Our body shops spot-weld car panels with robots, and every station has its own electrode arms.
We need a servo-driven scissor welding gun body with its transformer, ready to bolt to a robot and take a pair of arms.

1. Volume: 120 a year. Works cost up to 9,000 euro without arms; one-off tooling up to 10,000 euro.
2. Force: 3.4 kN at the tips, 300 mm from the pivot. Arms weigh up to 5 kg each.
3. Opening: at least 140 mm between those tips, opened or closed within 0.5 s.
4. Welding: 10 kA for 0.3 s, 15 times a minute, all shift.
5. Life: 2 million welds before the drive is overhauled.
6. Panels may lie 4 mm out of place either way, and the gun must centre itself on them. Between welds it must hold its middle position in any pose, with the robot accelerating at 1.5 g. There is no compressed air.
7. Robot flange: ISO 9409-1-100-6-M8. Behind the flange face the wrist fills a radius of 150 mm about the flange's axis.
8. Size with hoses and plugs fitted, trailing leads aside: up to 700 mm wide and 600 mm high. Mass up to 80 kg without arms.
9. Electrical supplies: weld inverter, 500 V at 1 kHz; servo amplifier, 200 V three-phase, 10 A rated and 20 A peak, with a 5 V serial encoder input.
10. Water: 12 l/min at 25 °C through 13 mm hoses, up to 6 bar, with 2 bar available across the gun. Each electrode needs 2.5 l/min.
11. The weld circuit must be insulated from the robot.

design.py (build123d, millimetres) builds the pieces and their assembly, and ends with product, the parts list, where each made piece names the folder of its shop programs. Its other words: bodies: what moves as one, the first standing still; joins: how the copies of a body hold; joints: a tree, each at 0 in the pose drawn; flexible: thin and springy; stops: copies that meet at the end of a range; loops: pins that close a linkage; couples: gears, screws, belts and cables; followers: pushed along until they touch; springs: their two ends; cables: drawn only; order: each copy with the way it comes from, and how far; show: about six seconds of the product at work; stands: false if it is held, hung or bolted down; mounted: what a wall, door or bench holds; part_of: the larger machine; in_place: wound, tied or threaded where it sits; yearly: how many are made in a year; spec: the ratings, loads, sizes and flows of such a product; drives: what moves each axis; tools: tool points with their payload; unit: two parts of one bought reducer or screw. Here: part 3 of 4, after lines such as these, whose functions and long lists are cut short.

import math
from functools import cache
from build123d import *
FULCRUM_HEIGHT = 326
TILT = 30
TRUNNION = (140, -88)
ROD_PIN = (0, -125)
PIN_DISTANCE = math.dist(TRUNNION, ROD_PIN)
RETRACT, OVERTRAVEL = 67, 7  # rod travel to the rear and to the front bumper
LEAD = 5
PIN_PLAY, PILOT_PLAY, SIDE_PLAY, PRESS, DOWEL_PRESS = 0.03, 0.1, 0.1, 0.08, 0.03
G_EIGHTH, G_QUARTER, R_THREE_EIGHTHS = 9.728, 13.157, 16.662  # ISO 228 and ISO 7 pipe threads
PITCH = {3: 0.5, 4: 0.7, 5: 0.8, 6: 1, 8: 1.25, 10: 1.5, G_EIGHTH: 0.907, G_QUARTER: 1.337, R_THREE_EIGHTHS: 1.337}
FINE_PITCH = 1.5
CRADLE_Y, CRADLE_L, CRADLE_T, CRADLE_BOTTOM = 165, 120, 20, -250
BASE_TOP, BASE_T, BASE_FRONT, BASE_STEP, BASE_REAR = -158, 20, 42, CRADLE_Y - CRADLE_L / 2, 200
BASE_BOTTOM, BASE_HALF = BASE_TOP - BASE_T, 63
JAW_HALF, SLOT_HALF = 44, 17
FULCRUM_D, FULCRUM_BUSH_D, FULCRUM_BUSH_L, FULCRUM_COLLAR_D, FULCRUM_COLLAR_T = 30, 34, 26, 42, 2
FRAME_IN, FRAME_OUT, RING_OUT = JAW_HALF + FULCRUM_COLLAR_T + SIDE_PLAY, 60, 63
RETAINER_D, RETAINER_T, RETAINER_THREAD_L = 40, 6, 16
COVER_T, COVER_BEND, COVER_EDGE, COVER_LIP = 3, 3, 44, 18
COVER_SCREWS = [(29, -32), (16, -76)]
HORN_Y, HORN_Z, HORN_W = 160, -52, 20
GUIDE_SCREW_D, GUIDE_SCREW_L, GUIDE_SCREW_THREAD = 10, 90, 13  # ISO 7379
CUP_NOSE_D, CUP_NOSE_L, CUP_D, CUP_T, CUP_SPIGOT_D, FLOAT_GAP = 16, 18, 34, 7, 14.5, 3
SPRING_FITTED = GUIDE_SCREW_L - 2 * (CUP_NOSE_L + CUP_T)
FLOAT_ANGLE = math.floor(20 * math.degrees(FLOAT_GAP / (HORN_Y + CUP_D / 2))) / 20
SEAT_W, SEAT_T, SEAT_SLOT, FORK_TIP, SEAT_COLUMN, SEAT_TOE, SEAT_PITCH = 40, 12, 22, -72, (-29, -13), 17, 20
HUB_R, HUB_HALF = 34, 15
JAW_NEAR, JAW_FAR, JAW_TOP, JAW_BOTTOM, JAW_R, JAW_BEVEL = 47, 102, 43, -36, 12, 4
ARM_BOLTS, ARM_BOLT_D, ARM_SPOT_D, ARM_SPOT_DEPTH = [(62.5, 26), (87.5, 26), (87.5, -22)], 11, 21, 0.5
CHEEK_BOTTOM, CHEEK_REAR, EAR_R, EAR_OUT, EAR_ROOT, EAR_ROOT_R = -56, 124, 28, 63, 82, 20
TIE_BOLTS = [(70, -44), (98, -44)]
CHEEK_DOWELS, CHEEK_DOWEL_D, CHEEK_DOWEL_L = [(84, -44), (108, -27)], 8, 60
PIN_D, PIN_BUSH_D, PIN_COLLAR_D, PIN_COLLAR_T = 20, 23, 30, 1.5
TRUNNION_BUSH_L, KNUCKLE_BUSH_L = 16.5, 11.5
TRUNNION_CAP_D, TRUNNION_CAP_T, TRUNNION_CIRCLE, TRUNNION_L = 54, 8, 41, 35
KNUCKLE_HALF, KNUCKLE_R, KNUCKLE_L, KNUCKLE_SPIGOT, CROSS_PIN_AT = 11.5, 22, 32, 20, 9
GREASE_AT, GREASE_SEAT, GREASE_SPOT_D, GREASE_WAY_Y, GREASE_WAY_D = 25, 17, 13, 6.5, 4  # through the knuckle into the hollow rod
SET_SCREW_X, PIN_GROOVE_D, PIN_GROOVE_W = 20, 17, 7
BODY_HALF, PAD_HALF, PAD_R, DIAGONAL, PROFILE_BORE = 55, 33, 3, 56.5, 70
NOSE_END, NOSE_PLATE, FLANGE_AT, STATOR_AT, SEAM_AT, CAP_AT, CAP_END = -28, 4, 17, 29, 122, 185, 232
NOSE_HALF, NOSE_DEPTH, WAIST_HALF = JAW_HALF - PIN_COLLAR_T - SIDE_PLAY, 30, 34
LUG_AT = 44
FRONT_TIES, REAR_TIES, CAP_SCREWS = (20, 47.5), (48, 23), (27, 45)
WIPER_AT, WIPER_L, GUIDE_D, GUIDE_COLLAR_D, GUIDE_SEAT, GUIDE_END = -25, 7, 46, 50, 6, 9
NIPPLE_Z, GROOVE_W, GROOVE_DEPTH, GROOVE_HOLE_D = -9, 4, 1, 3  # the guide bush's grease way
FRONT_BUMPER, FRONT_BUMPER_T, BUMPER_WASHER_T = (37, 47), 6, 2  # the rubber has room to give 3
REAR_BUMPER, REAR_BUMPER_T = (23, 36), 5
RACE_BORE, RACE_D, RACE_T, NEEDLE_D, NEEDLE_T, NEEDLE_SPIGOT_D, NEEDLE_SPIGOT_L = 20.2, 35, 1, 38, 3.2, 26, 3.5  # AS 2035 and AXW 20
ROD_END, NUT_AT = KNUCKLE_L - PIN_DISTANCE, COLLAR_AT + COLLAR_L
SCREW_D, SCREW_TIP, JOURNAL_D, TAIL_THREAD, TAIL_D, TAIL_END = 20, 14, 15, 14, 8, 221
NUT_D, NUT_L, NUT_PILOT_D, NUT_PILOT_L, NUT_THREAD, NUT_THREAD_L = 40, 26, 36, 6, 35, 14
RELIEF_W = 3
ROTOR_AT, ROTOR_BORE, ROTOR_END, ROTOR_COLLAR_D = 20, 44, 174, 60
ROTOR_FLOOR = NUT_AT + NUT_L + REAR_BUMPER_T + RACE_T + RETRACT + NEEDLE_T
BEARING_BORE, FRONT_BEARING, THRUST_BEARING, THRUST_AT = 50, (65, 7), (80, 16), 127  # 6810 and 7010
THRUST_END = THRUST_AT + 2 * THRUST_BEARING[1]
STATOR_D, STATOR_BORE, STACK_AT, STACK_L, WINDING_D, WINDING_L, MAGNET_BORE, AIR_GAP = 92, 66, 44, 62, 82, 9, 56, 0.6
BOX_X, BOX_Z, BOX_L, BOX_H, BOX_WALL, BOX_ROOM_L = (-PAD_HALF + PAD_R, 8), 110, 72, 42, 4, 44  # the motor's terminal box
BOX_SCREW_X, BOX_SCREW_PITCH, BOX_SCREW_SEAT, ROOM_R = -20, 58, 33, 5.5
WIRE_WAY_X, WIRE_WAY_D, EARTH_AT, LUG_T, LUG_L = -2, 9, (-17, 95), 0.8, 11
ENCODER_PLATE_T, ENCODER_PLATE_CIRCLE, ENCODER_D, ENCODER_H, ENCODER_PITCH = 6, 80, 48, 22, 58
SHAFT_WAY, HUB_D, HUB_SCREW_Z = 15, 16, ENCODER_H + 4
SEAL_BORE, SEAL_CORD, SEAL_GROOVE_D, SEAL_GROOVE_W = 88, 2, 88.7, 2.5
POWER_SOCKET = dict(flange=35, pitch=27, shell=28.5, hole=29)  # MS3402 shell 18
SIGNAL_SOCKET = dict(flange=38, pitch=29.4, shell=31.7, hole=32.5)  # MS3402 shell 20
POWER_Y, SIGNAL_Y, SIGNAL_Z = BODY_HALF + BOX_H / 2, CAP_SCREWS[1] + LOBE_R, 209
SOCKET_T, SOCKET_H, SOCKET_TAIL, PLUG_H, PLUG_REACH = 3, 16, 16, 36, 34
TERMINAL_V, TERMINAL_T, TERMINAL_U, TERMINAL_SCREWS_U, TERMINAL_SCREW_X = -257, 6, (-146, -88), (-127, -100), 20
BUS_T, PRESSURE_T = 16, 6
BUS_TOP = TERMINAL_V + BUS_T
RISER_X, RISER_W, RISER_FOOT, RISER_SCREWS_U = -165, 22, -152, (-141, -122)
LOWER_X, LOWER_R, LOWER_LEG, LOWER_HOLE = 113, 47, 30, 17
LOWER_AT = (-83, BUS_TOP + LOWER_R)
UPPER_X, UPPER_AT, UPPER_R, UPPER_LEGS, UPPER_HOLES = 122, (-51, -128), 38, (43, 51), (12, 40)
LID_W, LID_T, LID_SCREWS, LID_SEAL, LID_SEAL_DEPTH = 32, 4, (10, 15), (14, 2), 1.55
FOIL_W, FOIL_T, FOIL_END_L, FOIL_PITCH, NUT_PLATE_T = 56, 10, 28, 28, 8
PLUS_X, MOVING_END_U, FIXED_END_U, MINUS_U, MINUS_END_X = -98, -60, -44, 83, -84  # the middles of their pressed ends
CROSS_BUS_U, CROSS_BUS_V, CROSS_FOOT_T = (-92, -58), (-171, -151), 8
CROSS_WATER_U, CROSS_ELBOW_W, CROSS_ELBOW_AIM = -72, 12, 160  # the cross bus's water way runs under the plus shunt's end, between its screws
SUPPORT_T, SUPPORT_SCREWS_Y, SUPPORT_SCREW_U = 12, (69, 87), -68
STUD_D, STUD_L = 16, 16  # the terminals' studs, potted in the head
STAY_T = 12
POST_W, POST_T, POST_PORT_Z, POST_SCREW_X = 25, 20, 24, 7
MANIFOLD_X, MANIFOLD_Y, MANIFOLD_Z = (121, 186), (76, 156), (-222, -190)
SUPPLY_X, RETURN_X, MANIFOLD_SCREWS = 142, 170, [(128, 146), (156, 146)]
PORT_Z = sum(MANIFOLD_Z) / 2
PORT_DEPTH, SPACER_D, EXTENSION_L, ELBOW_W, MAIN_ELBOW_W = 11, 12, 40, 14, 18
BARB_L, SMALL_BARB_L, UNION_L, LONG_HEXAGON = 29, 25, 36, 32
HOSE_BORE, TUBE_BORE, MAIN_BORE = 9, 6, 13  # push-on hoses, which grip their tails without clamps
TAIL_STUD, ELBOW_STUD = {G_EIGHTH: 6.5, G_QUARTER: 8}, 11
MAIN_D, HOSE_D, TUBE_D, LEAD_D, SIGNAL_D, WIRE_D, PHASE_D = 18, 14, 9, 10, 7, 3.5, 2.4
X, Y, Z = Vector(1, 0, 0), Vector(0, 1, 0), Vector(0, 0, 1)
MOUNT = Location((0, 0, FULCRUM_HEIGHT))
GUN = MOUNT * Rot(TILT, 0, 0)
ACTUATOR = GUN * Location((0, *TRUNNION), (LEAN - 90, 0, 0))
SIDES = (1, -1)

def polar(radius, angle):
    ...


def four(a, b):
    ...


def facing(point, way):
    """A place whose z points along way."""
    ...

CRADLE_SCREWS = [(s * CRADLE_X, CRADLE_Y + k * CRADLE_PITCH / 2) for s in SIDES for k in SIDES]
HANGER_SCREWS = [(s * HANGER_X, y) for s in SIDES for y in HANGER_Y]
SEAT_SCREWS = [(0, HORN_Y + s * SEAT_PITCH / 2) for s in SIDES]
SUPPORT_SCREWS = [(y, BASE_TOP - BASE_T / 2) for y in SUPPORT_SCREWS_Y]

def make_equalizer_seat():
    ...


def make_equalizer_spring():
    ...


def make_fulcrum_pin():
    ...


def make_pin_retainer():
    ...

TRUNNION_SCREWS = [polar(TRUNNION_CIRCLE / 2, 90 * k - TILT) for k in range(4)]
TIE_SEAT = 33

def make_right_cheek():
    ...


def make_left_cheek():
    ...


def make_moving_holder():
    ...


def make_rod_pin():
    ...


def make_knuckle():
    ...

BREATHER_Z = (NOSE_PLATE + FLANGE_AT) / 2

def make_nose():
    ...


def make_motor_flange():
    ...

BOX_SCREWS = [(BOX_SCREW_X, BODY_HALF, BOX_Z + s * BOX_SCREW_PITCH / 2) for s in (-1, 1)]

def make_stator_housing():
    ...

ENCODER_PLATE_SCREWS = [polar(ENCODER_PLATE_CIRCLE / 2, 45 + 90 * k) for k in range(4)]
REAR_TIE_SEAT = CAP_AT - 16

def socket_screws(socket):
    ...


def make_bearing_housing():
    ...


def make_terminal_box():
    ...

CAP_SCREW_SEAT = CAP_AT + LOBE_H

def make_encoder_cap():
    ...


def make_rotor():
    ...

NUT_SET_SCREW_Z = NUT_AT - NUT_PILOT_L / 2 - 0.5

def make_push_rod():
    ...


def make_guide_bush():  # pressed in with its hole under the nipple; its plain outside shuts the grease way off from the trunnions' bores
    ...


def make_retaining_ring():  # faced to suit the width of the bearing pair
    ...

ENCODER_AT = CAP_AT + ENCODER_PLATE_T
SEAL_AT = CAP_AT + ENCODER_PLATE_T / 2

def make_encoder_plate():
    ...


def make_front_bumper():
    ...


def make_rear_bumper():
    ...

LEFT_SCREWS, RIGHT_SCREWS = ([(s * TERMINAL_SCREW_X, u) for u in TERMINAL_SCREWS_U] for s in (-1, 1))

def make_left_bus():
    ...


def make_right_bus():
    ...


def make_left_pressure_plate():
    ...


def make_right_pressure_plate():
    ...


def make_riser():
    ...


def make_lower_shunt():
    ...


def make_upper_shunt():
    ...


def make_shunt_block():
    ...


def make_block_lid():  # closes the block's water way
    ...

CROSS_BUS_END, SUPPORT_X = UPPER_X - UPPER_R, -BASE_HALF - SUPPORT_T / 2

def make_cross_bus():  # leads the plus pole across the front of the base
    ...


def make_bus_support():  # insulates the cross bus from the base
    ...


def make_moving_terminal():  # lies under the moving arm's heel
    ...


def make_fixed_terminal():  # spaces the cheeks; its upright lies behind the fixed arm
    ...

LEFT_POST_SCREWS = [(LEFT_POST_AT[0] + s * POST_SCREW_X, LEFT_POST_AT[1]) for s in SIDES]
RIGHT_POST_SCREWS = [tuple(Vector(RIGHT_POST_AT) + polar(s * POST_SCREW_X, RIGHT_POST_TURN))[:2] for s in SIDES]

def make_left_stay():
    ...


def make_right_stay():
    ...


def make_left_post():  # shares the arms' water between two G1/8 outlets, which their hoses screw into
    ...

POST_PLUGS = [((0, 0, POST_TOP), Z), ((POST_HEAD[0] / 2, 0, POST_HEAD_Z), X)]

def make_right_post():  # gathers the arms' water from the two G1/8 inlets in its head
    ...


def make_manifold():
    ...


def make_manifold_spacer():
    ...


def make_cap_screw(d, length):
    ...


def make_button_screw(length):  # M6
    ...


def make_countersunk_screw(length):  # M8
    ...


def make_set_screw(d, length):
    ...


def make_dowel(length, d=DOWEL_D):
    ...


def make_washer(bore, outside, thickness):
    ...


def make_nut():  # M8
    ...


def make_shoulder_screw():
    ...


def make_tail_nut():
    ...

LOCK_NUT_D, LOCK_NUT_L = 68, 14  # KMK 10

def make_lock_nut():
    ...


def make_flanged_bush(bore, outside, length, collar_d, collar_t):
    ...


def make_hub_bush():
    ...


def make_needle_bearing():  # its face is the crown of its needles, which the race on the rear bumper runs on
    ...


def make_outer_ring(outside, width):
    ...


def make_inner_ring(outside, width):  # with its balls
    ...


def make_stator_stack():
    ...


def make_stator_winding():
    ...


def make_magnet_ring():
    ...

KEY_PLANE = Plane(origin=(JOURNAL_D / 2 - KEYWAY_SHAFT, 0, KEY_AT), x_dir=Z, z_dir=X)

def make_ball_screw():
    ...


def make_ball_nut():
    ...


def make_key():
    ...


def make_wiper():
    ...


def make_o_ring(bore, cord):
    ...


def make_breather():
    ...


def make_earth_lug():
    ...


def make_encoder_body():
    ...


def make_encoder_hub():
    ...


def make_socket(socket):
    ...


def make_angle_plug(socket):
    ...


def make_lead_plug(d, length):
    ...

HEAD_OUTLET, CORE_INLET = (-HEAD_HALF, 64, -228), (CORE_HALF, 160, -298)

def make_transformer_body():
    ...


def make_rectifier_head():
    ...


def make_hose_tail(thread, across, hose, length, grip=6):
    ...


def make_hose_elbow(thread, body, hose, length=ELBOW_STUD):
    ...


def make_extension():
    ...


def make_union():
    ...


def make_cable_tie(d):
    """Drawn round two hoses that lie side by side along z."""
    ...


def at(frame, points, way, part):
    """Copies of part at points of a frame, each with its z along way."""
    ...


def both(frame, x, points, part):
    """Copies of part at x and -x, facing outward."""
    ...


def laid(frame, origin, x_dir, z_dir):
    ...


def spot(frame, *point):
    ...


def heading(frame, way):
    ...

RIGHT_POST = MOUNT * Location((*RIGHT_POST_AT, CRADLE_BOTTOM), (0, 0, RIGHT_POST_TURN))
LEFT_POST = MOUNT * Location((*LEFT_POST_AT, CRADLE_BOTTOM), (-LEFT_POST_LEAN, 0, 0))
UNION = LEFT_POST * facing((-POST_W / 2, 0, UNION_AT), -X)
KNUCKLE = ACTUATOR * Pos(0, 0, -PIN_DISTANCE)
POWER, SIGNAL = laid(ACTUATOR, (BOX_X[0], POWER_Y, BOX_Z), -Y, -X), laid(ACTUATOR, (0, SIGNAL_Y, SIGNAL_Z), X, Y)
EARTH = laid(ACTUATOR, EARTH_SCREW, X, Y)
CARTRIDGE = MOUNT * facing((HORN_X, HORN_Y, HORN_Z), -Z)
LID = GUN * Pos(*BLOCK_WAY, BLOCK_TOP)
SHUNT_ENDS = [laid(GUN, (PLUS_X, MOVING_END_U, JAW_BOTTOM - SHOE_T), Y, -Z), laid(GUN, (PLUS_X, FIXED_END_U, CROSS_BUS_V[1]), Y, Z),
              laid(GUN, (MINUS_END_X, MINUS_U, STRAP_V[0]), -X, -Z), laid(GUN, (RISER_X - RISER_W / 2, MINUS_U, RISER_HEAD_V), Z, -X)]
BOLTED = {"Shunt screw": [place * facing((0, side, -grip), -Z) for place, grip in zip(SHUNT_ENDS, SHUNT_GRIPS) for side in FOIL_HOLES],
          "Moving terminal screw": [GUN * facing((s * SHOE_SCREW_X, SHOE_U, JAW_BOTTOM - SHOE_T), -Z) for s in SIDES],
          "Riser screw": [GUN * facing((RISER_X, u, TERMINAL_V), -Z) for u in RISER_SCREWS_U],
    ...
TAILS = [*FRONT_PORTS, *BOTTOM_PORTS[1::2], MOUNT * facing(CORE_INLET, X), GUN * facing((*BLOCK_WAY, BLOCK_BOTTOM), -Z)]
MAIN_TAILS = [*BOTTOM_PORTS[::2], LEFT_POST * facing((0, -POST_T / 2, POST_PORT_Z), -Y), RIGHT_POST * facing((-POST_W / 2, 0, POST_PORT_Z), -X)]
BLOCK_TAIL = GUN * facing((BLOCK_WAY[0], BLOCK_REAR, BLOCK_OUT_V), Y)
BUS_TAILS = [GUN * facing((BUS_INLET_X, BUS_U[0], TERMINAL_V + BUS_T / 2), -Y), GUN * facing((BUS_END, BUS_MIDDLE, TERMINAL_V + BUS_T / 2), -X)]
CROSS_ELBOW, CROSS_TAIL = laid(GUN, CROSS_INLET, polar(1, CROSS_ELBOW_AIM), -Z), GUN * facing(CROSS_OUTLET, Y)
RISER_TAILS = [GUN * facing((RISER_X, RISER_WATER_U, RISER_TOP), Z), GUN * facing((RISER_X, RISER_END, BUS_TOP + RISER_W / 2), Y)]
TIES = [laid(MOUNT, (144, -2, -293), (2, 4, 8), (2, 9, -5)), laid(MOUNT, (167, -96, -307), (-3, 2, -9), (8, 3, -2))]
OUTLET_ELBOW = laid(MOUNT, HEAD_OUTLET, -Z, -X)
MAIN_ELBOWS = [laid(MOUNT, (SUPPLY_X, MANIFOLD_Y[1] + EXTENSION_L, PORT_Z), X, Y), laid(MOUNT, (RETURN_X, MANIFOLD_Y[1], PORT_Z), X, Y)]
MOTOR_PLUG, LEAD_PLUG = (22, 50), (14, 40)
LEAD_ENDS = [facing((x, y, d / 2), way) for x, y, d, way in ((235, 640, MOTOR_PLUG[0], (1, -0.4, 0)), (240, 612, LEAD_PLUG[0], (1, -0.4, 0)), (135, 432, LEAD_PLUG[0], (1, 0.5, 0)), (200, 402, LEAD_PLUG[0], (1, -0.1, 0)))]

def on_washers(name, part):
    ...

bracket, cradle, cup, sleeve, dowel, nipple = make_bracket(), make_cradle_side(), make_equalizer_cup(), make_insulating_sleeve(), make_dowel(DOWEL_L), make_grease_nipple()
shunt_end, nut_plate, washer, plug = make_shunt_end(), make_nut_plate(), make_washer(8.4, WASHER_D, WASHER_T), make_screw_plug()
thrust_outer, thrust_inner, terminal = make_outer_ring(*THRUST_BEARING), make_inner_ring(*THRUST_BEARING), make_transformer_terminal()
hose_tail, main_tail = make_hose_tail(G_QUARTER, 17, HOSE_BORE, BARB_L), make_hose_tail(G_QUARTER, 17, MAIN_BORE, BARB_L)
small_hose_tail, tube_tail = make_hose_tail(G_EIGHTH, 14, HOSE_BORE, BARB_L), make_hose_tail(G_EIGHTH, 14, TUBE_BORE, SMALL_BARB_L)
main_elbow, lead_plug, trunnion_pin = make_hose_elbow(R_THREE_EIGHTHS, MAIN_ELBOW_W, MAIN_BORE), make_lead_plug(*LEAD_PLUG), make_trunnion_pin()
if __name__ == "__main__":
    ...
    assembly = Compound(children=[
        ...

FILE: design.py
        *at(GUN, [(FRAME_OUT + COVER_T, *p) for p in COVER_SCREWS], X, make_button_screw(12)),  # Side cover screw
        MOUNT * Pos(0, HORN_Y, 0) * make_equalizer_seat(),  # Equalizer seat-1
        *at(MOUNT, [(*p, BASE_TOP + SEAT_T) for p in SEAT_SCREWS], Z, make_cap_screw(8, 30)),  # Seat screw
        *[CARTRIDGE * facing((0, 0, z), way) * cup for z, way in ((0, Z), (GUIDE_SCREW_L, -Z))],  # Equalizer cup
        CARTRIDGE * Pos(0, 0, CUP_NOSE_L + CUP_T) * make_equalizer_spring(),  # Equalizer spring-1
        CARTRIDGE * make_shoulder_screw(),  # Spring guide screw-1
        GUN * facing((0, 0, 0), X) * make_fulcrum_pin(),  # Fulcrum pin-1
        *both(GUN, RING_OUT - RETAINER_T, [(0, 0)], make_pin_retainer()),  # Pin retainer
        *both(GUN, RING_OUT - 0.05, [(0, 0)], make_countersunk_screw(20)),  # Retainer screw
        GUN * make_right_cheek(),  # Right cheek-1
        GUN * make_left_cheek(),  # Left cheek-1
        *both(GUN, JAW_HALF, [(0, 0)], make_flanged_bush(FULCRUM_D, FULCRUM_BUSH_D, FULCRUM_BUSH_L, FULCRUM_COLLAR_D, FULCRUM_COLLAR_T)),  # Cheek bush
        GUN * make_fixed_terminal(),  # Fixed terminal-1
        *at(GUN, [(-CHEEK_DOWEL_L / 2, *p) for p in CHEEK_DOWELS], X, make_dowel(CHEEK_DOWEL_L, CHEEK_DOWEL_D)),  # Cheek dowel
        *at(GUN, [(TIE_SEAT, *p) for p in TIE_BOLTS], X, make_cap_screw(8, 65)),  # Cheek bolt
        *[laid(GUN, (s * EAR_OUT, *TRUNNION), (0, *polar(1, -TILT)), X * s) * trunnion_pin for s in SIDES],  # Trunnion pin
        *both(GUN * Pos(0, *TRUNNION), EAR_OUT + TRUNNION_CAP_T - 5.4, TRUNNION_SCREWS, make_cap_screw(5, 12)),  # Trunnion screw
        GUN * make_moving_holder(),  # Moving holder-1
        *both(GUN, HUB_HALF, [(0, 0)], sleeve),  # Insulating sleeve
        GUN * facing((0, 0, 0), X) * make_hub_bush(),  # Hub bush-1
        GUN * Pos(0, 0, JAW_BOTTOM) * make_moving_terminal(),  # Moving terminal-1
        *on_washers("Moving terminal screw", make_cap_screw(8, 35)),  # Moving terminal screw
        GUN * facing((0, *ROD_PIN), -X) * make_rod_pin(),  # Rod pin-1
        GUN * facing((-SET_SCREW_X, -PIN_GROOVE_D / 2 - 12, ROD_PIN[1]), -Y) * make_set_screw(6, 12),  # Rod pin screw-1
        ACTUATOR * make_nose(),  # Nose-1
        *both(ACTUATOR, NOSE_HALF, [(0, 0)], make_flanged_bush(PIN_D, PIN_BUSH_D, TRUNNION_BUSH_L, PIN_COLLAR_D, PIN_COLLAR_T)),  # Trunnion bush
        ACTUATOR * Pos(0, 0, WIPER_AT) * make_wiper(),  # Rod wiper-1
        ACTUATOR * make_guide_bush(),  # Guide bush-1
        ACTUATOR * Pos(0, 0, GUIDE_END) * make_front_bumper(),  # Front bumper-1
        ACTUATOR * Pos(0, 0, GUIDE_END + FRONT_BUMPER_T) * make_washer(*FRONT_BUMPER, BUMPER_WASHER_T),  # Bumper washer-1
        *[place * nipple for place in (ACTUATOR * facing((0, NOSE_DEPTH, NIPPLE_Z), Y), KNUCKLE * facing((0, GREASE_SEAT, GREASE_AT), Y))],  # Grease nipple
        ACTUATOR * facing((0, BODY_HALF, BREATHER_Z), Y) * make_breather(),  # Breather-1
        ACTUATOR * make_motor_flange(),  # Motor flange-1
        *at(ACTUATOR, [(*p, STATOR_AT) for p in four(LUG_AT, LUG_AT)], Z, make_cap_screw(6, 25)),  # Lug screw
        *at(ACTUATOR, [(*p, FLANGE_AT + 6.4) for p in four(*FRONT_TIES)], -Z, make_cap_screw(6, 16)),  # Flange screw
        ACTUATOR * make_stator_housing(),  # Stator housing-1
        ACTUATOR * Pos(0, 0, STACK_AT) * make_stator_stack(),  # Stator stack-1
        ACTUATOR * Pos(0, 0, STACK_AT) * make_stator_winding(),  # Stator winding-1
        ACTUATOR * make_retaining_ring(),  # Retaining ring-1
        ACTUATOR * make_bearing_housing(),  # Bearing housing-1

        *at(ACTUATOR, [(*p, REAR_TIE_SEAT) for p in four(*REAR_TIES)], Z, make_cap_screw(6, 60)),  # Housing screw
        ACTUATOR * Pos(0, 0, ROTOR_AT) * make_outer_ring(*FRONT_BEARING),  # Front bearing outer-1
        ACTUATOR * Pos(0, 0, ROTOR_AT) * make_inner_ring(*FRONT_BEARING),  # Front bearing inner-1
        *[ACTUATOR * Pos(0, 0, THRUST_AT + k * THRUST_BEARING[1]) * thrust_outer for k in range(2)],  # Thrust bearing outer
        *[ACTUATOR * Pos(0, 0, THRUST_AT + k * THRUST_BEARING[1]) * thrust_inner for k in range(2)],  # Thrust bearing inner
        ACTUATOR * make_rotor(),  # Rotor-1
        ACTUATOR * Pos(0, 0, STACK_AT) * make_magnet_ring(),  # Magnet ring-1
        ACTUATOR * Pos(0, 0, THRUST_END) * make_lock_nut(),  # Bearing nut-1
        ACTUATOR * make_ball_screw(),  # Ball screw-1
        ACTUATOR * KEY_PLANE.location * make_key(),  # Key-1
        ACTUATOR * Pos(0, 0, ROTOR_END) * make_tail_nut(),  # Tail nut-1
        ACTUATOR * Pos(0, 0, ROTOR_FLOOR) * make_needle_bearing(),  # Needle bearing-1
        ACTUATOR * Pos(0, 0, NUT_AT + NUT_L + REAR_BUMPER_T) * make_washer(RACE_BORE, RACE_D, RACE_T),  # Needle race-1
        ACTUATOR * Pos(0, 0, NUT_AT + NUT_L) * make_rear_bumper(),  # Rear bumper-1
        ACTUATOR * Pos(0, 0, NUT_AT) * make_ball_nut(),  # Ball nut-1
        ACTUATOR * make_push_rod(),  # Push rod-1
        ACTUATOR * facing(((NUT_PILOT_D - PIN_PLAY) / 2 + 3, 0, NUT_SET_SCREW_Z), X) * make_set_screw(3, 3),  # Ball nut screw-1
        KNUCKLE * make_knuckle(),  # Knuckle-1
        KNUCKLE * facing((-16, 0, KNUCKLE_L + CROSS_PIN_AT), X) * make_dowel(32),  # Cross pin-1
        *both(KNUCKLE, KNUCKLE_HALF, [(0, 0)], make_flanged_bush(PIN_D, PIN_BUSH_D, KNUCKLE_BUSH_L, PIN_COLLAR_D, PIN_COLLAR_T)),  # Knuckle bush
        ACTUATOR * make_encoder_plate(),  # Encoder plate-1
        ACTUATOR * Pos(0, 0, SEAL_AT) * make_o_ring(SEAL_BORE, SEAL_CORD),  # Cap seal-1
        *at(ACTUATOR, [(*p, ENCODER_AT) for p in ENCODER_PLATE_SCREWS], Z, make_cap_screw(3, 12)),  # Encoder plate screw
        ACTUATOR * Pos(0, 0, ENCODER_AT) * make_encoder_body(),  # Encoder body-1
        ACTUATOR * Pos(0, 0, ENCODER_AT) * make_encoder_hub(),  # Encoder hub-1
        ACTUATOR * facing((HUB_D / 2, 0, ENCODER_AT + HUB_SCREW_Z), X) * make_set_screw(3, 4),  # Encoder hub screw-1
        *at(ACTUATOR, [(s * ENCODER_PITCH / 2, 0, ENCODER_AT + 3) for s in SIDES], Z, make_cap_screw(3, 10)),  # Encoder screw
        ACTUATOR * make_encoder_cap(),  # Encoder cap-1
        *at(ACTUATOR, [(*p, CAP_SCREW_SEAT) for p in four(*CAP_SCREWS)], Z, make_cap_screw(4, 40)),  # Cap screw
        EARTH * make_earth_lug(),  # Earth lug-1
        EARTH * Pos(0, 0, LUG_T) * make_cap_screw(4, 6),  # Earth screw-1
        ACTUATOR * make_terminal_box(),  # Terminal box-1
        *at(ACTUATOR, [(x, y + BOX_SCREW_SEAT, z) for x, y, z in BOX_SCREWS], Y, make_cap_screw(5, 40)),  # Terminal box screw
        POWER * make_socket(POWER_SOCKET),  # Power socket-1
        SIGNAL * make_socket(SIGNAL_SOCKET),  # Signal socket-1
        *[place * Pos(*p, SOCKET_T) * make_cap_screw(3, 8) for place, socket in ((POWER, POWER_SOCKET), (SIGNAL, SIGNAL_SOCKET)) for p in socket_screws(socket)],  # Socket screw
        POWER * make_angle_plug(POWER_SOCKET),  # Power plug-1
        SIGNAL * make_angle_plug(SIGNAL_SOCKET),  # Signal plug-1
        MOUNT * make_transformer_body(),  # Transformer body-1
        MOUNT * make_rectifier_head(),  # Rectifier head-1
        *[GUN * Pos(s * TERMINAL_SCREW_X, 0, TERMINAL_V) * terminal for s in SIDES],  # Transformer terminal
        *at(MOUNT, [(*p, BASE_TOP - 10.5) for p in HANGER_SCREWS], Z, make_cap_screw(10, 25)),  # Transformer screw
        GUN * Pos(0, 0, TERMINAL_V) * make_left_bus(),  # Left bus-1
        GUN * Pos(0, 0, TERMINAL_V) * make_right_bus(),  # Right bus-1
        GUN * Pos(0, 0, BUS_TOP) * make_left_pressure_plate(),  # Left pressure plate-1
        GUN * Pos(0, 0, BUS_TOP) * make_right_pressure_plate(),  # Right pressure plate-1
        *at(GUN, [(*p, BUS_TOP + PRESSURE_T) for p in LEFT_SCREWS + RIGHT_SCREWS], Z, make_cap_screw(8, 40)),  # Terminal screw
        GUN * Pos(RISER_X, 0, 0) * make_riser(),  # Riser-1
        *on_washers("Riser screw", make_cap_screw(8, 40)),  # Riser screw
        laid(GUN, (LOWER_X, *LOWER_AT), Z, X) * make_lower_shunt(),  # Lower shunt-1
        *on_washers("Bus screw", make_cap_screw(8, 40)),  # Bus screw
        *on_washers("Bus nut", make_nut()),  # Bus nut
        GUN * make_shunt_block(),  # Shunt block-1
        *on_washers("Lower shunt screw", make_cap_screw(8, 35)),  # Lower shunt screw
        laid(GUN, (UPPER_X, *UPPER_AT), X, -Y) * make_upper_shunt(),  # Upper shunt-1
        *on_washers("Upper shunt screw", make_cap_screw(8, 25)),  # Upper shunt screw
        LID * Pos(0, 0, -LID_SEAL_DEPTH / 2) * make_o_ring(*LID_SEAL),  # Lid seal-1
        LID * make_block_lid(),  # Block lid-1
        *at(LID, [(*p, LID_T) for p in four(*LID_SCREWS)], Z, make_cap_screw(5, 12)),  # Lid screw
        GUN * make_cross_bus(),  # Cross bus-1
        *on_washers("Cross bus screw", make_cap_screw(8, 20)),  # Cross bus screw
        GUN * Pos(SUPPORT_X, 0, 0) * make_bus_support(),  # Bus support-1
        *at(MOUNT, [(-BASE_HALF - SUPPORT_T, *p) for p in SUPPORT_SCREWS], -X, make_cap_screw(5, 20)),  # Support screw
        GUN * Pos(SUPPORT_X, SUPPORT_SCREW_U, CROSS_BUS_V[1]) * make_cap_screw(5, 35),  # Bus steady screw-1
        *[place * shunt_end for place in SHUNT_ENDS[:2]],  # Plus shunt end
        *[place * shunt_end for place in SHUNT_ENDS[2:]],  # Minus shunt end
        *[place * Pos(0, 0, FOIL_T) * nut_plate for place in SHUNT_ENDS],  # Nut plate
        *on_washers("Shunt screw", make_cap_screw(8, 45)),  # Shunt screw
        *[place * washer for places in BOLTED.values() for place in places],  # Conical washer
        MOUNT * Pos(0, 0, CRADLE_BOTTOM - STAY_T) * make_right_stay(),  # Right stay-1
        MOUNT * Pos(0, 0, CRADLE_BOTTOM - STAY_T) * make_left_stay(),  # Left stay-1
        *at(MOUNT, [(*p, CRADLE_BOTTOM - STAY_T) for p in CRADLE_SCREWS], -Z, make_cap_screw(8, 25)),  # Stay screw
        LEFT_POST * make_left_post(),  # Left post-1
        RIGHT_POST * make_right_post(),  # Right post-1
        *at(MOUNT, [(*p, CRADLE_BOTTOM - STAY_T) for p in LEFT_POST_SCREWS + RIGHT_POST_SCREWS], -Z, make_cap_screw(6, 20)),  # Post screw
        *[RIGHT_POST * facing(mouth, way) * plug for mouth, way in POST_PLUGS],  # Water plug
        MOUNT * make_manifold(),  # Manifold-1
        *at(MOUNT, [(*p, CRADLE_BOTTOM) for p in MANIFOLD_SCREWS], Z, make_manifold_spacer()),  # Manifold spacer
        *at(MOUNT, [(*p, MANIFOLD_Z[1]) for p in MANIFOLD_SCREWS], Z, make_cap_screw(6, 70)),  # Manifold screw
        *[place * hose_tail for place in TAILS],  # Hose tail
        *[place * main_tail for place in MAIN_TAILS],  # Arm hose tail
        BLOCK_TAIL * make_hose_tail(G_QUARTER, 17, HOSE_BORE, BARB_L - 6 + LONG_HEXAGON, LONG_HEXAGON),  # Block tail-1
        BUS_TAILS[0] * small_hose_tail,  # Bus inlet tail-1
        BUS_TAILS[1] * tube_tail,  # Bus outlet tail-1
        CROSS_ELBOW * make_hose_elbow(G_EIGHTH, CROSS_ELBOW_W, TUBE_BORE, TAIL_STUD[G_EIGHTH]),  # Cross bus elbow-1
        CROSS_TAIL * tube_tail,  # Cross bus tail-1
        RISER_TAILS[0] * tube_tail,  # Riser inlet tail-1
        RISER_TAILS[1] * small_hose_tail,  # Riser outlet tail-1
        TIES[0] * make_cable_tie(MAIN_D),  # Upper hose tie-1
        TIES[1] * make_cable_tie(HOSE_D),  # Lower hose tie-1
        OUTLET_ELBOW * make_hose_elbow(G_QUARTER, ELBOW_W, HOSE_BORE),  # Outlet elbow-1
        MOUNT * facing((SUPPLY_X, MANIFOLD_Y[1], PORT_Z), Y) * make_extension(),  # Supply extension-1
        *[place * main_elbow for place in MAIN_ELBOWS],  # Main elbow
        UNION * make_union(),  # Hose union-1
        LEAD_ENDS[0] * make_lead_plug(*MOTOR_PLUG),  # Motor lead plug-1
        *[place * lead_plug for place in LEAD_ENDS[1:3]],  # Lead plug
        LEAD_ENDS[3] * make_lead_plug(*LEAD_PLUG),  # Earth plug-1
    ])

# ================================================================ product
def copies(name, count):
    return [f"{name}-{k + 1}" for k in range(count)]


def made(name, material, finish, **more):
    return {name: {"folder": name.lower().replace(" ", "_"), "material": material, "finish": finish, **more}}


def unit(what, finish, material, grams, *threads):
    return {"bought": what, "finish": finish, "material": material, "grams": grams, **({"threads": list(threads)} if threads else {})}


def thread(male, d, start, end, pitch=None):
    return {"male": male, "d": d, "pitch": pitch or PITCH[d], "from": list(start), "to": list(end)}


def stud(d, length):
    return thread(True, d, (0, 0, 0), (0, 0, -length))


def put(names, way, travel, frame=MOUNT):
    return {"put": [names] if isinstance(names, str) else names, "from": heading(frame, way), "travel": travel}


def moves(name, frame, *path):
    return {"put": [name], "path": [heading(frame, move) for move in path]}


def each(name, count, way, travel, frame=MOUNT):
    """Copies that come from +x and from -x, half of them from each side."""
    names = copies(name, count)
    return [put(names[:count // 2], way, travel, frame), put(names[count // 2:], -way, travel, frame)]


def bolt(name, pair=0):
    """Two conical washers of the weld circuit, and the screws or nuts on them."""
    first = [owner for owner, places in BOLTED.items() for _ in places].index(name) + 2 * pair
    place = BOLTED[name][2 * pair]
    return [put([f"Conical washer-{first + k}" for k in (1, 2)], Z, 12, place), put([f"{name}-{2 * pair + k}" for k in (1, 2)], Z, 12 if "nut" in name else 45, place)]


def shunt_joint(k):
    """One end of a shunt, with its nut plate and screws."""
    return [put(["Plus shunt end", "Minus shunt end"][k // 2] + f"-{k % 2 + 1}", Z, 5, SHUNT_ENDS[k]), put(f"Nut plate-{k + 1}", Z, 5, SHUNT_ENDS[k]), *bolt("Shunt screw", k)]


def put_by(steps):
    return [name for one in steps for name in one["put"]]


def group(name, *steps):
    return {"group": name, "steps": [{"put": steps[0]}, *steps[1:]]}


def end(body, place, point, way):
    return [body, spot(place, *point), heading(place, way)]


def neck(place, grip=6):
    """The root of a hose tail's barbs."""
    return place * Pos(0, 0, grip + 1)


def spout(elbow, body):
    """Where the tail leaves an elbow."""
    return elbow * facing((body / 2, 0, 0.6 * body), X)


def via(*points, body="frame", frame=MOUNT):
    return [[body, spot(frame, *p)] for p in points]


def hose(d, finish, start, *middle, stop):
    """A hose that is pushed over a tail at either end."""
    grip = (0, 24 if d > TUBE_D else 19)
    return cable(d, finish, *[end("frame", start, (0, 0, z), Z) for z in grip], *middle, *[end("frame", stop, (0, 0, z), -Z) for z in grip[::-1]])


def tied(k, side):
    """Where a hose passes one of the ties."""
    return end("frame", TIES[k], (side * (MAIN_D, HOSE_D)[k] / 2, 0, 0), Z)


def linkage(stroke):
    """The angles through which jaw and actuator have turned when the rod is drawn in by stroke."""
    base, crank = math.hypot(*TRUNNION), math.hypot(*ROD_PIN)
    corner = lambda a, b, across: math.degrees(math.acos((a * a + b * b - across * across) / (2 * a * b)))
    rod = PIN_DISTANCE - stroke
    return corner(base, crank, PIN_DISTANCE) - corner(base, crank, rod), corner(base, rod, crank) - corner(base, PIN_DISTANCE, crank)


def step(stroke, equalizer, seconds):
    return {"move": {"stroke": stroke, "equalizer": equalizer}, "seconds": seconds}


def cable(d, finish, *through):
    return {"d": d, "finish": finish, "through": list(through)}


def flow(start, stop, bore):
    """The water way between two hose tails."""
    return {"of": "water", "bar": 6, "in": spot(start, 0, 0, 15), "out": spot(stop, 0, 0, 15), "bore": bore}


def foils(start, finish, *middle):
    """A laminated shunt between two of the ends, (body, number), as strands side by side; middle: (body, place, direction) in the linkage's axes."""
    across = Vector(heading(SHUNT_ENDS[start[1]], Y))
    strand = [end(start[0], SHUNT_ENDS[start[1]], FOIL_MOUTH, X), *[end(body, GUN, p, way) for body, p, way in middle], end(finish[0], SHUNT_ENDS[finish[1]], FOIL_MOUTH, -X)]
    return [cable(FOIL_T, "copper", *[[body, list(Vector(p) + across * k * (FOIL_W - FOIL_T) / 4), way] for body, p, way in strand]) for k in range(-2, 3)]


C45, SHAFT, MILD, ALLOY, DRAWN = "steel C45", "alloy steel 42CrMo4", "mild steel S235", "aluminium 6061-T6", "aluminium 6063-T6"
GREY, DARK, BRONZED, BLACK, LAMINATE = "#77787a paint", "#2e2f31 paint", "#6b6258 paint", "blackened steel", "#7a4a22 plastic"
TRANSFORMER = "water-cooled medium-frequency welding transformer with rectifier, 52 kVA, 500 V 1 kHz to 6.1 V DC, with thermostat; minus pole earthed through 1 kilohm, with a fault trip"
BALL_SCREW = "ball screw 20 x 5 with threaded nut, open at the front, and machined end, 17 kN dynamic"
MOTOR = "frameless servo motor 92 x 62, 200 V, 8.7 N m rated, 17 N m peak, 3000 rpm, 10 A"
ENCODER = "hollow-shaft multi-turn absolute encoder 48 mm, 17 bit, 5 V 0.15 A"
FRONT_RACE, THRUST_RACE = "deep-groove ball bearing 6810-2RS, 50 x 65 x 7", "angular-contact ball bearing 7010, 50 x 80 x 16"
SHUNT = "pressed, tinned end of a laminated copper shunt 56 x 10, 560 mm2 of 0.1 foil, {} between its ends"
SCREWS = {"Foot screw": "M10x30", "Bracket screw": "M10x20", "Cradle screw": "M10x35", "Frame screw": "M8x25", "Seat screw": "M8x30", "Cheek bolt": "M8x65",
          "Trunnion screw": "M5x12", "Moving terminal screw": "M8x35", "Lug screw": "M6x25", "Flange screw": "M6x16", "Housing screw": "M6x60", "Encoder plate screw": "M3x12", "Encoder screw": "M3x10",
          "Cap screw": "M4x40", "Socket screw": "M3x8", "Earth screw": "M4x6", "Terminal box screw": "M5x40", "Transformer screw": "M10x25", "Riser screw": "M8x40", "Bus screw": "M8x40", "Lower shunt screw": "M8x35",
          "Upper shunt screw": "M8x25", "Cross bus screw": "M8x20", "Support screw": "M5x20", "Bus steady screw": "M5x35", "Shunt screw": "M8x45", "Stay screw": "M8x25", "Post screw": "M6x20"}
LINKAGE = [linkage(stroke) for stroke in range(-OVERTRAVEL, RETRACT + 1)]
JAW_RANGE, TRUNNION_RANGE = ([math.floor(10 * min(angles)) / 10, math.ceil(10 * max(angles)) / 10] for angles in zip(*LINKAGE))
AXIS = heading(ACTUATOR, Z)
HOSE, BLUE_HOSE, TAN_HOSE, TUBE, JACKET = "#8f8a7a plastic", "#6f7c84 plastic", "#a8925f plastic", "#d9d2b8 plastic", "#4a4a48 plastic"
PHASE_WAY = [((WIRE_WAY_X, WINDING_D / 2 + 3, BOX_Z), Y), ((WIRE_WAY_X, POWER_Y - 12, BOX_Z), Y), ((BOX_X[0] + SOCKET_TAIL, POWER_Y, BOX_Z), -X)]
FOIL_MOUTH = (FOIL_END_L / 2, 0, FOIL_T / 2)
FLOOR = -FULCRUM_HEIGHT
LOW = FLOOR + HOSE_D / 2 + 1

product = {
    "name": "Robot servo spot welding unit",
    "part_of": "spot welding robot",
    "yearly": 120,
    "stands": False,
    "mounted": ["Mounting plate-1"],
    "pieces": {
        **made("Mounting plate", MILD, DARK),
        **made("Bracket", "ductile iron", "#2a8c92 paint"),
        **made("Cradle side", MILD, DARK),
        **made("Base", MILD, "zinc steel"),
        **made("Right frame side", C45, GREY),
        **made("Left frame side", C45, GREY),
        **made("Cross plate", MILD, GREY),
        **made("Side cover", MILD, DARK),
        **made("Equalizer seat", C45, BLACK),
        **made("Equalizer spring", "spring steel", "spring steel"),
        **made("Equalizer cup", "phenolic laminate", LAMINATE),
        **made("Fulcrum pin", SHAFT, "steel"),
        **made("Pin retainer", C45, BLACK),
        **made("Right cheek", C45, GREY),
        **made("Left cheek", C45, GREY),
        **made("Moving holder", C45, GREY),
        **made("Insulating sleeve", "phenolic laminate", LAMINATE),
        **made("Trunnion pin", SHAFT, "steel"),
        **made("Rod pin", SHAFT, "steel"),
        **made("Knuckle", SHAFT, BLACK),
        **made("Nose", ALLOY, "aluminium"),
        **made("Motor flange", ALLOY, "aluminium"),
        **made("Stator housing", DRAWN, "aluminium"),
        **made("Bearing housing", DRAWN, "aluminium"),
        **made("Encoder cap", ALLOY, "aluminium"),
        **made("Terminal box", ALLOY, "aluminium"),
        **made("Encoder plate", ALLOY, "aluminium"),
        **made("Retaining ring", C45, BLACK),
        **made("Rotor", C45, "steel", threads=[thread(True, BEARING_BORE, (0, 0, THRUST_END - 1 + RELIEF_W), (0, 0, ROTOR_END), FINE_PITCH)]),
        **made("Push rod", SHAFT, "chrome"),
        **made("Guide bush", "phosphor bronze", "bronze"),
        **made("Front bumper", "rubber NBR", "black rubber"),
        **made("Rear bumper", "rubber NBR", "black rubber"),
        **made("Left bus", "copper", "copper"),
        **made("Right bus", "copper", "copper"),
        **made("Left pressure plate", MILD, BLACK),
        **made("Right pressure plate", MILD, BLACK),
        **made("Riser", "copper", "copper"),
        **made("Lower shunt", "copper", "copper"),
        **made("Upper shunt", "copper", "copper"),
        **made("Shunt block", "copper", "copper"),
        **made("Block lid", "brass C360", BRONZED),
        **made("Cross bus", "copper", "tin"),
        **made("Bus support", "phenolic laminate", LAMINATE),
        **made("Moving terminal", "copper", "tin"),
        **made("Fixed terminal", "copper", "tin"),
        **made("Nut plate", MILD, "zinc steel"),
        **made("Left stay", MILD, BRONZED),
        **made("Right stay", MILD, BRONZED),
        **made("Left post", "brass C360", BRONZED),
        **made("Right post", "brass C360", BRONZED),
        **made("Manifold", "brass C360", BRONZED),
        **made("Manifold spacer", MILD, "zinc steel"),
        **{name: {"bought": f"ISO4762 {size}"} for name, size in SCREWS.items()},
        "Terminal screw": {"bought": "ISO4762 M8x40", "finish": "zinc steel"},
        "Manifold screw": {"bought": "ISO4762 M6x70", "finish": "zinc steel"},
        "Cross plate screw": {"bought": "ISO7380 M6x16"},
        "Side cover screw": {"bought": "ISO7380 M6x12", "finish": "zinc steel"},
        "Lid screw": {"bought": "ISO4762 M5x12", "finish": "zinc steel"},
        "Bus nut": {"bought": "ISO4032 M8"},
        "Conical washer": unit("conical spring washer DIN 6796 8", BLACK, "spring steel", 3),
        "Spring guide screw": unit("shoulder screw ISO 7379 10 x 90, M8, 12.9", BLACK, "steel", 70, stud(8, GUIDE_SCREW_THREAD)),
        "Retainer screw": {"bought": "ISO10642 M8x20"},
        "Rod pin screw": {"bought": "ISO4026 M6x12"},
        "Ball nut screw": {"bought": "ISO4026 M3x3"},
        "Encoder hub screw": {"bought": "ISO4026 M3x4"},
        **{f"{name} dowel": unit("dowel pin ISO 8734 6 x 20", "steel", "steel", 4) for name in ("Frame", "Base", "Cradle", "Plate")},
        "Cheek dowel": unit("dowel pin ISO 8734 8 x 60", "steel", "steel", 24),
        "Cross pin": unit("dowel pin ISO 8734 6 x 32", "steel", "steel", 7),
        "Key": unit("parallel key DIN 6885 A 5 x 5 x 14", "steel", "steel", 3),
        "Tail nut": unit("thin nut ISO 8675 M14 x 1.5", "zinc steel", "steel", 12, thread(False, TAIL_THREAD, (0, 0, 0), (0, 0, 7), FINE_PITCH)),
        "Bearing nut": unit("self-locking bearing nut KMK 10, M50 x 1.5", BLACK, "steel", 180, thread(False, BEARING_BORE, (0, 0, 0), (0, 0, LOCK_NUT_L), FINE_PITCH)),
        "Cheek bush": unit("insulating flanged plain bush 30 x 34 x 26, machined from fibre composite with PTFE", "#b98a3c plastic", "phenolic laminate", 9),
        "Hub bush": unit("plain bush 30 x 34 x 30, PTFE-lined bronze", "bronze", "bronze", 50),
        "Trunnion bush": unit("insulating flanged plain bush 20 x 23 x 16.5, machined from fibre composite with PTFE", "#b98a3c plastic", "phenolic laminate", 3),
        "Knuckle bush": unit("insulating flanged plain bush 20 x 23 x 11.5, fibre composite", "#b98a3c plastic", "phenolic laminate", 3),
        "Rod wiper": unit("metal-cased rod wiper 36 x 46 x 7, NBR", "black rubber", "rubber NBR", 5),
        "Cap seal": unit("O-ring 88 x 2, NBR", "black rubber", "rubber NBR", 1),
        "Grease nipple": unit("grease nipple DIN 71412 A M6", "zinc steel", "steel", 3, stud(6, 5.5)),
        "Breather": unit("sintered breather M6", "brass", "brass", 3, stud(6, 5.5)),
        "Bumper washer": unit("support ring DIN 988 S 37 x 47 x 2", "steel", "spring steel", 10),
        "Needle bearing": unit("needle roller thrust bearing AXW 20 with centring spigot, 20 x 38 x 3.2", "steel", "bearing steel 100Cr6", 18),
        "Needle race": unit("thrust washer AS 2035, 20 x 35 x 1", "steel", "bearing steel 100Cr6", 5),
        "Earth lug": unit("ring terminal M4, 1.5 mm2", "tin", "copper", 1),
        "Lid seal": unit("O-ring 14 x 2, NBR", "black rubber", "rubber NBR", 0.2),
        "Front bearing outer": unit(FRONT_RACE, "steel", "bearing steel 100Cr6", 24),
        "Front bearing inner": unit(FRONT_RACE, "steel", "bearing steel 100Cr6", 28),
        "Thrust bearing outer": unit(THRUST_RACE, "steel", "bearing steel 100Cr6", 120),
        "Thrust bearing inner": unit(THRUST_RACE, "steel", "bearing steel 100Cr6", 130),
        "Stator stack": unit(MOTOR, "steel", "electrical steel M270-35A", 1180),
        "Stator winding": unit(MOTOR, "copper", "copper", 620),
        "Magnet ring": unit(MOTOR, "nickel", "steel", 360),
        "Ball screw": unit(BALL_SCREW, "steel", "hardened shaft steel", 400, thread(True, TAIL_THREAD, (0, 0, ROTOR_END - 1), (0, 0, ROTOR_END + 9), FINE_PITCH)),
        "Ball nut": unit(BALL_SCREW, "steel", "hardened shaft steel", 290, thread(True, NUT_THREAD, (0, 0, -NUT_PILOT_L - 1), (0, 0, -NUT_PILOT_L - 1 - NUT_THREAD_L), FINE_PITCH)),
        "Encoder body": unit(ENCODER, "black plastic", "PBT-GF30", 70),
        "Encoder hub": unit(ENCODER, "steel", "steel", 30, thread(False, 3, (TAIL_D / 2, 0, HUB_SCREW_Z), (HUB_D / 2, 0, HUB_SCREW_Z))),
        "Power socket": unit("keyed box receptacle MS3402 18-10, 4 crimp contacts, 23 A, with flange gasket", "#4b4f3c paint", "aluminium", 25),
        "Signal socket": unit("keyed box receptacle MS3402 20-29, 17 crimp contacts, with flange gasket", "#4b4f3c paint", "aluminium", 30),
        "Power plug": unit("keyed angle plug MS3108 18-10, 4 poles, 23 A, with cable clamp", "#4b4f3c paint", "aluminium", 80),
        "Signal plug": unit("keyed angle plug MS3108 20-29, 17 poles, with cable clamp", "#4b4f3c paint", "aluminium", 90),
        "Motor lead plug": unit("keyed cable plug, 4 poles, 23 A", "#3a3b3d plastic", "PA6-GF30", 30),
        "Lead plug": unit("keyed cable plug, 8 poles", "#2f6fb0 plastic", "PA6-GF30", 10),
        "Earth plug": unit("keyed cable plug, 1 pole, for 16 mm2", "#2f6fb0 plastic", "PA6-GF30", 15),
        "Transformer body": unit(TRANSFORMER, DARK, "electrical steel M270-35A", 11200, thread(False, G_QUARTER, CORE_INLET, Vector(CORE_INLET) - X * 14),
                                 *[thread(False, 10, (*p, BASE_BOTTOM), (*p, BASE_BOTTOM - 20)) for p in HANGER_SCREWS]),
        "Rectifier head": unit(TRANSFORMER, DARK, "resin", 4600, thread(False, G_QUARTER, HEAD_OUTLET, Vector(HEAD_OUTLET) + X * 14)),  # copper plates and diodes, potted in resin
        "Transformer terminal": unit(TRANSFORMER, "copper", "copper", 120, *[thread(False, 8, (0, u, 0), (0, u, 2 - TERMINAL_T - STUD_L)) for u in TERMINAL_SCREWS_U]),
        "Plus shunt end": unit(SHUNT.format(165), "tin", "copper", 130),
        "Minus shunt end": unit(SHUNT.format(160), "tin", "copper", 130),
        "Hose tail": unit("hose tail G1/4 x 9", "brass", "brass", 22, stud(G_QUARTER, TAIL_STUD[G_QUARTER])),
        "Arm hose tail": unit("hose tail G1/4 x 13", "brass", "brass", 26, stud(G_QUARTER, TAIL_STUD[G_QUARTER])),
        "Block tail": unit("long hose tail G1/4 x 9", "brass", "brass", 66, stud(G_QUARTER, TAIL_STUD[G_QUARTER])),
        **{name: unit("hose tail G1/8 x 9", "brass", "brass", 16, stud(G_EIGHTH, TAIL_STUD[G_EIGHTH])) for name in ("Bus inlet tail", "Riser outlet tail")},
        **{name: unit("hose tail G1/8 x 6", "brass", "brass", 12, stud(G_EIGHTH, TAIL_STUD[G_EIGHTH])) for name in ("Bus outlet tail", "Cross bus tail", "Riser inlet tail")},
        **{name: {**unit("nylon hose tie 4.8 wide, drawn shut and cut off", "black plastic", "PA6", 1), "flexible": True} for name in ("Upper hose tie", "Lower hose tie")},
        "Outlet elbow": unit("elbow hose tail G1/4 x 9", "brass", "brass", 30, stud(G_QUARTER, ELBOW_STUD)),
        "Main elbow": unit("elbow hose tail R3/8 x 13", "brass", "brass", 55, stud(R_THREE_EIGHTHS, ELBOW_STUD)),
        "Cross bus elbow": unit("elbow hose tail G1/8 x 6", "brass", "brass", 18, stud(G_EIGHTH, TAIL_STUD[G_EIGHTH])),
        "Supply extension": unit("hexagon extension R3/8 x 40", "brass", "brass", 100, stud(R_THREE_EIGHTHS, 11), thread(False, R_THREE_EIGHTHS, (0, 0, EXTENSION_L), (0, 0, EXTENSION_L - 14))),
        "Hose union": unit("bulkhead hose union G1/4 x 6", "brass", "brass", 60, stud(G_QUARTER, POST_W)),
        "Water plug": unit("hexagon socket plug DIN 906 G1/8", "brass", "brass", 3, stud(G_EIGHTH, 6)),
    },
    "bodies": {
        "frame": ["Mounting plate-1"],
        "fixed holder": ["Right cheek-1", "Left cheek-1", *copies("Cheek bush", 2), "Fixed terminal-1", *copies("Cheek bolt", 2), *copies("Trunnion pin", 2), *copies("Trunnion screw", 8),
                         *copies("Cheek dowel", 2), "Spring guide screw-1", *put_by(shunt_joint(2))],
        "upper cup": ["Equalizer cup-1"],
        "lower cup": ["Equalizer cup-2"],
        "moving holder": ["Moving holder-1", *copies("Insulating sleeve", 2), "Hub bush-1", "Moving terminal-1", "Rod pin-1", "Rod pin screw-1", *put_by(bolt("Moving terminal screw") + shunt_joint(0))],
        "actuator": ["Nose-1", *copies("Trunnion bush", 2), "Rod wiper-1", "Guide bush-1", "Front bumper-1", "Bumper washer-1", "Grease nipple-1", "Breather-1", "Motor flange-1", *copies("Lug screw", 4), *copies("Flange screw", 4), "Stator housing-1",
                     "Stator stack-1", "Stator winding-1", "Retaining ring-1", "Bearing housing-1", *copies("Housing screw", 4), "Front bearing outer-1", *copies("Thrust bearing outer", 2), "Encoder plate-1", "Cap seal-1",
                     *copies("Encoder plate screw", 4), "Encoder body-1", *copies("Encoder screw", 2), "Encoder cap-1", *copies("Cap screw", 4), "Power socket-1", "Signal socket-1", *copies("Socket screw", 8), "Power plug-1", "Signal plug-1",
                     "Earth lug-1", "Earth screw-1", "Terminal box-1", *copies("Terminal box screw", 2)],
        "rotor": ["Rotor-1", "Magnet ring-1", "Front bearing inner-1", *copies("Thrust bearing inner", 2), "Bearing nut-1", "Ball screw-1", "Key-1", "Tail nut-1", "Needle bearing-1", "Encoder hub-1", "Encoder hub screw-1"],
        "rod": ["Push rod-1", "Ball nut-1", "Ball nut screw-1", "Knuckle-1", "Cross pin-1", *copies("Knuckle bush", 2), "Grease nipple-2", "Rear bumper-1", "Needle race-1"],
    },
    "joins": [
        *[[f"{name} dowel-{k}", host, "press"] for name, host in (("Frame", "Base-1"), ("Base", "Base-1"), ("Plate", "Mounting plate-1"), ("Cheek", "Left cheek-1")) for k in (1, 2)],
        *[[f"Cradle dowel-{k + 1}", f"Cradle side-{k // 2 + 1}", "press"] for k in range(4)],
        ["Cheek bush-1", "Right cheek-1", "press"], ["Cheek bush-2", "Left cheek-1", "press"],
        *[[f"Insulating sleeve-{k}", "Moving holder-1", "glue"] for k in (1, 2)],
        *[["Hub bush-1", f"Insulating sleeve-{k}", "press"] for k in (1, 2)],
        *[[f"Trunnion bush-{k}", "Nose-1", "press"] for k in (1, 2)],
        *[[f"Knuckle bush-{k}", "Knuckle-1", "press"] for k in (1, 2)],
        ["Guide bush-1", "Nose-1", "press"], ["Rod wiper-1", "Nose-1", "press"], ["Front bumper-1", "Guide bush-1", "glue"], ["Bumper washer-1", "Front bumper-1", "glue"],
        ["Rear bumper-1", "Ball nut-1", "glue"], ["Needle race-1", "Rear bumper-1", "glue"], ["Needle bearing-1", "Rotor-1", "glue"],
        ["Stator stack-1", "Stator housing-1", "glue"], ["Magnet ring-1", "Rotor-1", "glue"], ["Front bearing inner-1", "Rotor-1", "press"],
        ["Cross pin-1", "Push rod-1", "press"],
        ["Power plug-1", "Power socket-1", "clamp"], ["Signal plug-1", "Signal socket-1", "clamp"],  # each plug is held by a threaded coupling ring
    ],

    # Only the stroke is driven. Trunnion and jaw follow it through the rod pin, and their ranges are those that its stops allow.
    "joints": [
        {"name": "equalizer", "type": "hinge", "on": "frame", "moves": "fixed holder", "at": spot(GUN, 0, 0, 0), "axis": [1, 0, 0], "range": [-FLOAT_ANGLE, FLOAT_ANGLE]},
        *[{"name": name, "type": "slide", "on": "fixed holder", "moves": name, "at": spot(CARTRIDGE, 0, 0, z), "axis": heading(CARTRIDGE, way), "range": [0, FLOAT_GAP]}
          for name, z, way in (("upper cup", 0, Z), ("lower cup", GUIDE_SCREW_L, -Z))],
        {"name": "trunnion", "type": "hinge", "on": "fixed holder", "moves": "actuator", "at": spot(ACTUATOR, 0, 0, 0), "axis": [1, 0, 0], "range": TRUNNION_RANGE},
        {"name": "stroke", "type": "slide", "on": "actuator", "moves": "rod", "at": spot(ACTUATOR, 0, 0, 0), "axis": AXIS, "range": [-OVERTRAVEL, RETRACT]},
        {"name": "jaw", "type": "hinge", "on": "fixed holder", "moves": "moving holder", "at": spot(GUN, 0, 0, 0), "axis": [1, 0, 0], "range": JAW_RANGE},
        {"name": "rotor", "type": "hinge", "on": "actuator", "moves": "rotor", "at": spot(ACTUATOR, 0, 0, THRUST_AT), "axis": AXIS},
    ],
    "loops": [{"between": ["rod", "moving holder"], "at": spot(GUN, 0, *ROD_PIN), "axis": [1, 0, 0]}],
    "couples": [{"follows": "rotor", "drive": "stroke", "ratio": -360 / LEAD, "between": ["Ball screw-1", "Ball nut-1"], "unit": True}],
    "stops": [
        {"joint": "stroke", "at": -OVERTRAVEL, "between": ["Push rod-1", "Bumper washer-1"]},
        {"joint": "stroke", "at": RETRACT, "between": ["Needle race-1", "Needle bearing-1"]},
        *[{"joint": "equalizer", "at": s * FLOAT_ANGLE, "between": copies("Equalizer cup", 2)} for s in SIDES],
        {"joint": "upper cup", "at": 0, "between": ["Equalizer cup-1", "Left cheek-1"]},
        {"joint": "lower cup", "at": 0, "between": ["Equalizer cup-2", "Spring guide screw-1"]},
        *[{"joint": name, "at": FLOAT_GAP, "between": copies("Equalizer cup", 2)} for name in ("upper cup", "lower cup")],
    ],
    "followers": [{"joint": name, "between": [cup, "Equalizer seat-1"], "toward": -1} for name, cup in zip(("upper cup", "lower cup"), copies("Equalizer cup", 2))],
    "springs": [{"copy": "Equalizer spring-1", "from": ["upper cup", spot(CARTRIDGE, 0, 0, CUP_NOSE_L + CUP_T)], "to": ["lower cup", spot(CARTRIDGE, 0, 0, CUP_NOSE_L + CUP_T + SPRING_FITTED)]}],
    "drives": [{"joint": "stroke", "by": ["Stator stack-1", "Magnet ring-1"], "rated": 9800, "peak": 15000, "speed": 250}],
    "tools": [{"on": "Moving holder-1", "at": spot(GUN, 0, -ARM_BOLTS[1][0], JAW_TOP), "payload_kg": 5}],
    # Supplies, all from the robot's controller and weld timer, whose stop button cuts the drive and the inverter:
    # - motor: 200 V three-phase, 10 A rated and 20 A peak, from the seventh-axis amplifier; 4 x 2.5 mm2 lead to the power socket, and 1.5 mm2 on to the winding and to the earth screw in the stator housing
    # - encoder: 5 V 0.15 A and serial data, from the same amplifier; screened lead to the signal socket, and a slack lead from there that plugs into the encoder
    # - weld primary: 500 V 1 kHz, 104 A, from the inverter, which holds its fuse and breaker; the robot's dress pack plugs into the socket on the transformer
    # - weld secondary: 6.1 V DC, 10 kA for 0.3 s, 15 welds a minute, or 2.74 kA steadily; plus by the right bus, both loops, the cross bus and the plus shunt to the moving terminal;
    #   minus by the left bus, the riser and the minus shunt to the fixed terminal. Water cools each pole at two places between transformer and arm.
    #   Both holders are live: sleeves, bushes, the equalizer's cups and the bus support insulate them from frame, actuator and robot
    # - thermostat: 24 V 10 mA, to the weld timer's interlock input, by the grey lead; the yellow lead earths the transformer's case
    # - water: 12 l/min at 2 bar across the manifold, in three circuits: 4 through the transformer; 2 through left bus, cross bus, riser and shunt block;
    #   and 6 by the two thick hoses to the left post and back from the right post, which each have a port for either arm, 3 to each electrode
    # - grease: the nose's nipple feeds the guide bush; the knuckle's feeds the hollow rod, packed at assembly, from which each full retraction presses it through the ball nut
    "cables": [
        *foils(("moving holder", 0), ("frame", 1), ("moving holder", (PLUS_X, -5, -66), (0, 0.9, -0.4)), ("frame", (PLUS_X, 11, -133), (0, -0.8, -0.6))),
        *foils(("fixed holder", 2), ("frame", 3), ("frame", (-161, MINUS_U, -114), (-0.6, 0, -0.8))),
        # Through the transformer
        hose(HOSE_D, HOSE, neck(TAILS[0]), *via((139, -2, -201), (146, -48, -200), (165, -88, -215), (192, -105, -248), (217, -87, -282), (231, -47, -300), (232, 0, -302), (228, 47, -300), (216, 92, -298),
                                                (189, 130, -297), (148, 154, -298)), stop=neck(TAILS[4])),
        hose(HOSE_D, HOSE, neck(spout(OUTLET_ELBOW, ELBOW_W), 0), *via((-77, 38, -308), (-71, -16, LOW), (-34, -60, -316), (11, -96, -316), (59, -127, LOW), (115, -122, -313)), tied(1, 1),
             *via((195, -52, -317), (199, 1, -314), (198, 55, -317), (182, 102, -300)), stop=neck(TAILS[3])),
        # Through left bus, cross bus, riser and shunt block; the short tube behind the union is pushed on as the left stay goes in
        hose(HOSE_D, HOSE, neck(BUS_TAILS[0]), *via((-188, -68, -307), (-146, -88, -279), (-97, -94, -253), (-44, -113, -256), (9, -127, -267), (64, -129, -279), (118, -119, -290)), tied(1, -1),
             *via((216, -79, -313), (249, -42, LOW), (252, 9, -315), (236, 58, -316), (203, 97, LOW), (161, 118, -299)), stop=neck(TAILS[2])),
        hose(TUBE_D, TUBE, neck(BUS_TAILS[1]), *via((-304, 21, -267), (-318, 31, -242), (-312, 43, -215), (-290, 52, -196)), stop=neck(UNION, 16)),
        hose(TUBE_D, TUBE, neck(UNION * facing((0, 0, 0), -Z), POST_W), stop=neck(spout(CROSS_ELBOW, CROSS_ELBOW_W), 0)),
        hose(TUBE_D, TUBE, neck(CROSS_TAIL), *via((-106, 16, -159), (-127, 26, -157), (-153, 23, -168), frame=GUN), stop=neck(RISER_TAILS[0])),
        hose(HOSE_D, TAN_HOSE, neck(BLOCK_TAIL, LONG_HEXAGON), *via((101, 158, -59), (74, 198, -51), (36, 230, -51), (-6, 246, -60), (-46, 262, -74), (-84, 284, -84), (-124, 294, -91), (-156, 275, -105)),
             stop=neck(RISER_TAILS[1])),
        hose(HOSE_D, HOSE, neck(TAILS[1]), *via((171, -2, -209), (197, -37, -219), (241, -35, -221), (265, 4, -218), (253, 45, -230), (217, 58, -254), (178, 39, -271), (135, 45, -280), (113, 83, -270),
                                                (113, 107, -232)), stop=neck(TAILS[5])),
        # To and from the arms
        hose(MAIN_D, BLUE_HOSE, neck(MAIN_TAILS[2]), *via((-203, -43, -205), (-178, -84, -206), (-137, -110, -212), (-90, -119, -218), (-41, -117, -223), (7, -108, -228), (53, -93, -236), (94, -72, -251),
                                                          (126, -43, -275)), tied(0, -1), *via((144, 39, -314), (142, 82, -296)), stop=neck(MAIN_TAILS[0])),
        hose(MAIN_D, BLUE_HOSE, neck(MAIN_TAILS[3]), *via((209, 101, -224), (212, 56, -209), (221, 14, -188), (215, -31, -178), (190, -66, -194), (164, -70, -232), (147, -40, -264)), tied(0, 1),
             *via((158, 41, -300), (166, 80, -290)), stop=neck(MAIN_TAILS[1])),
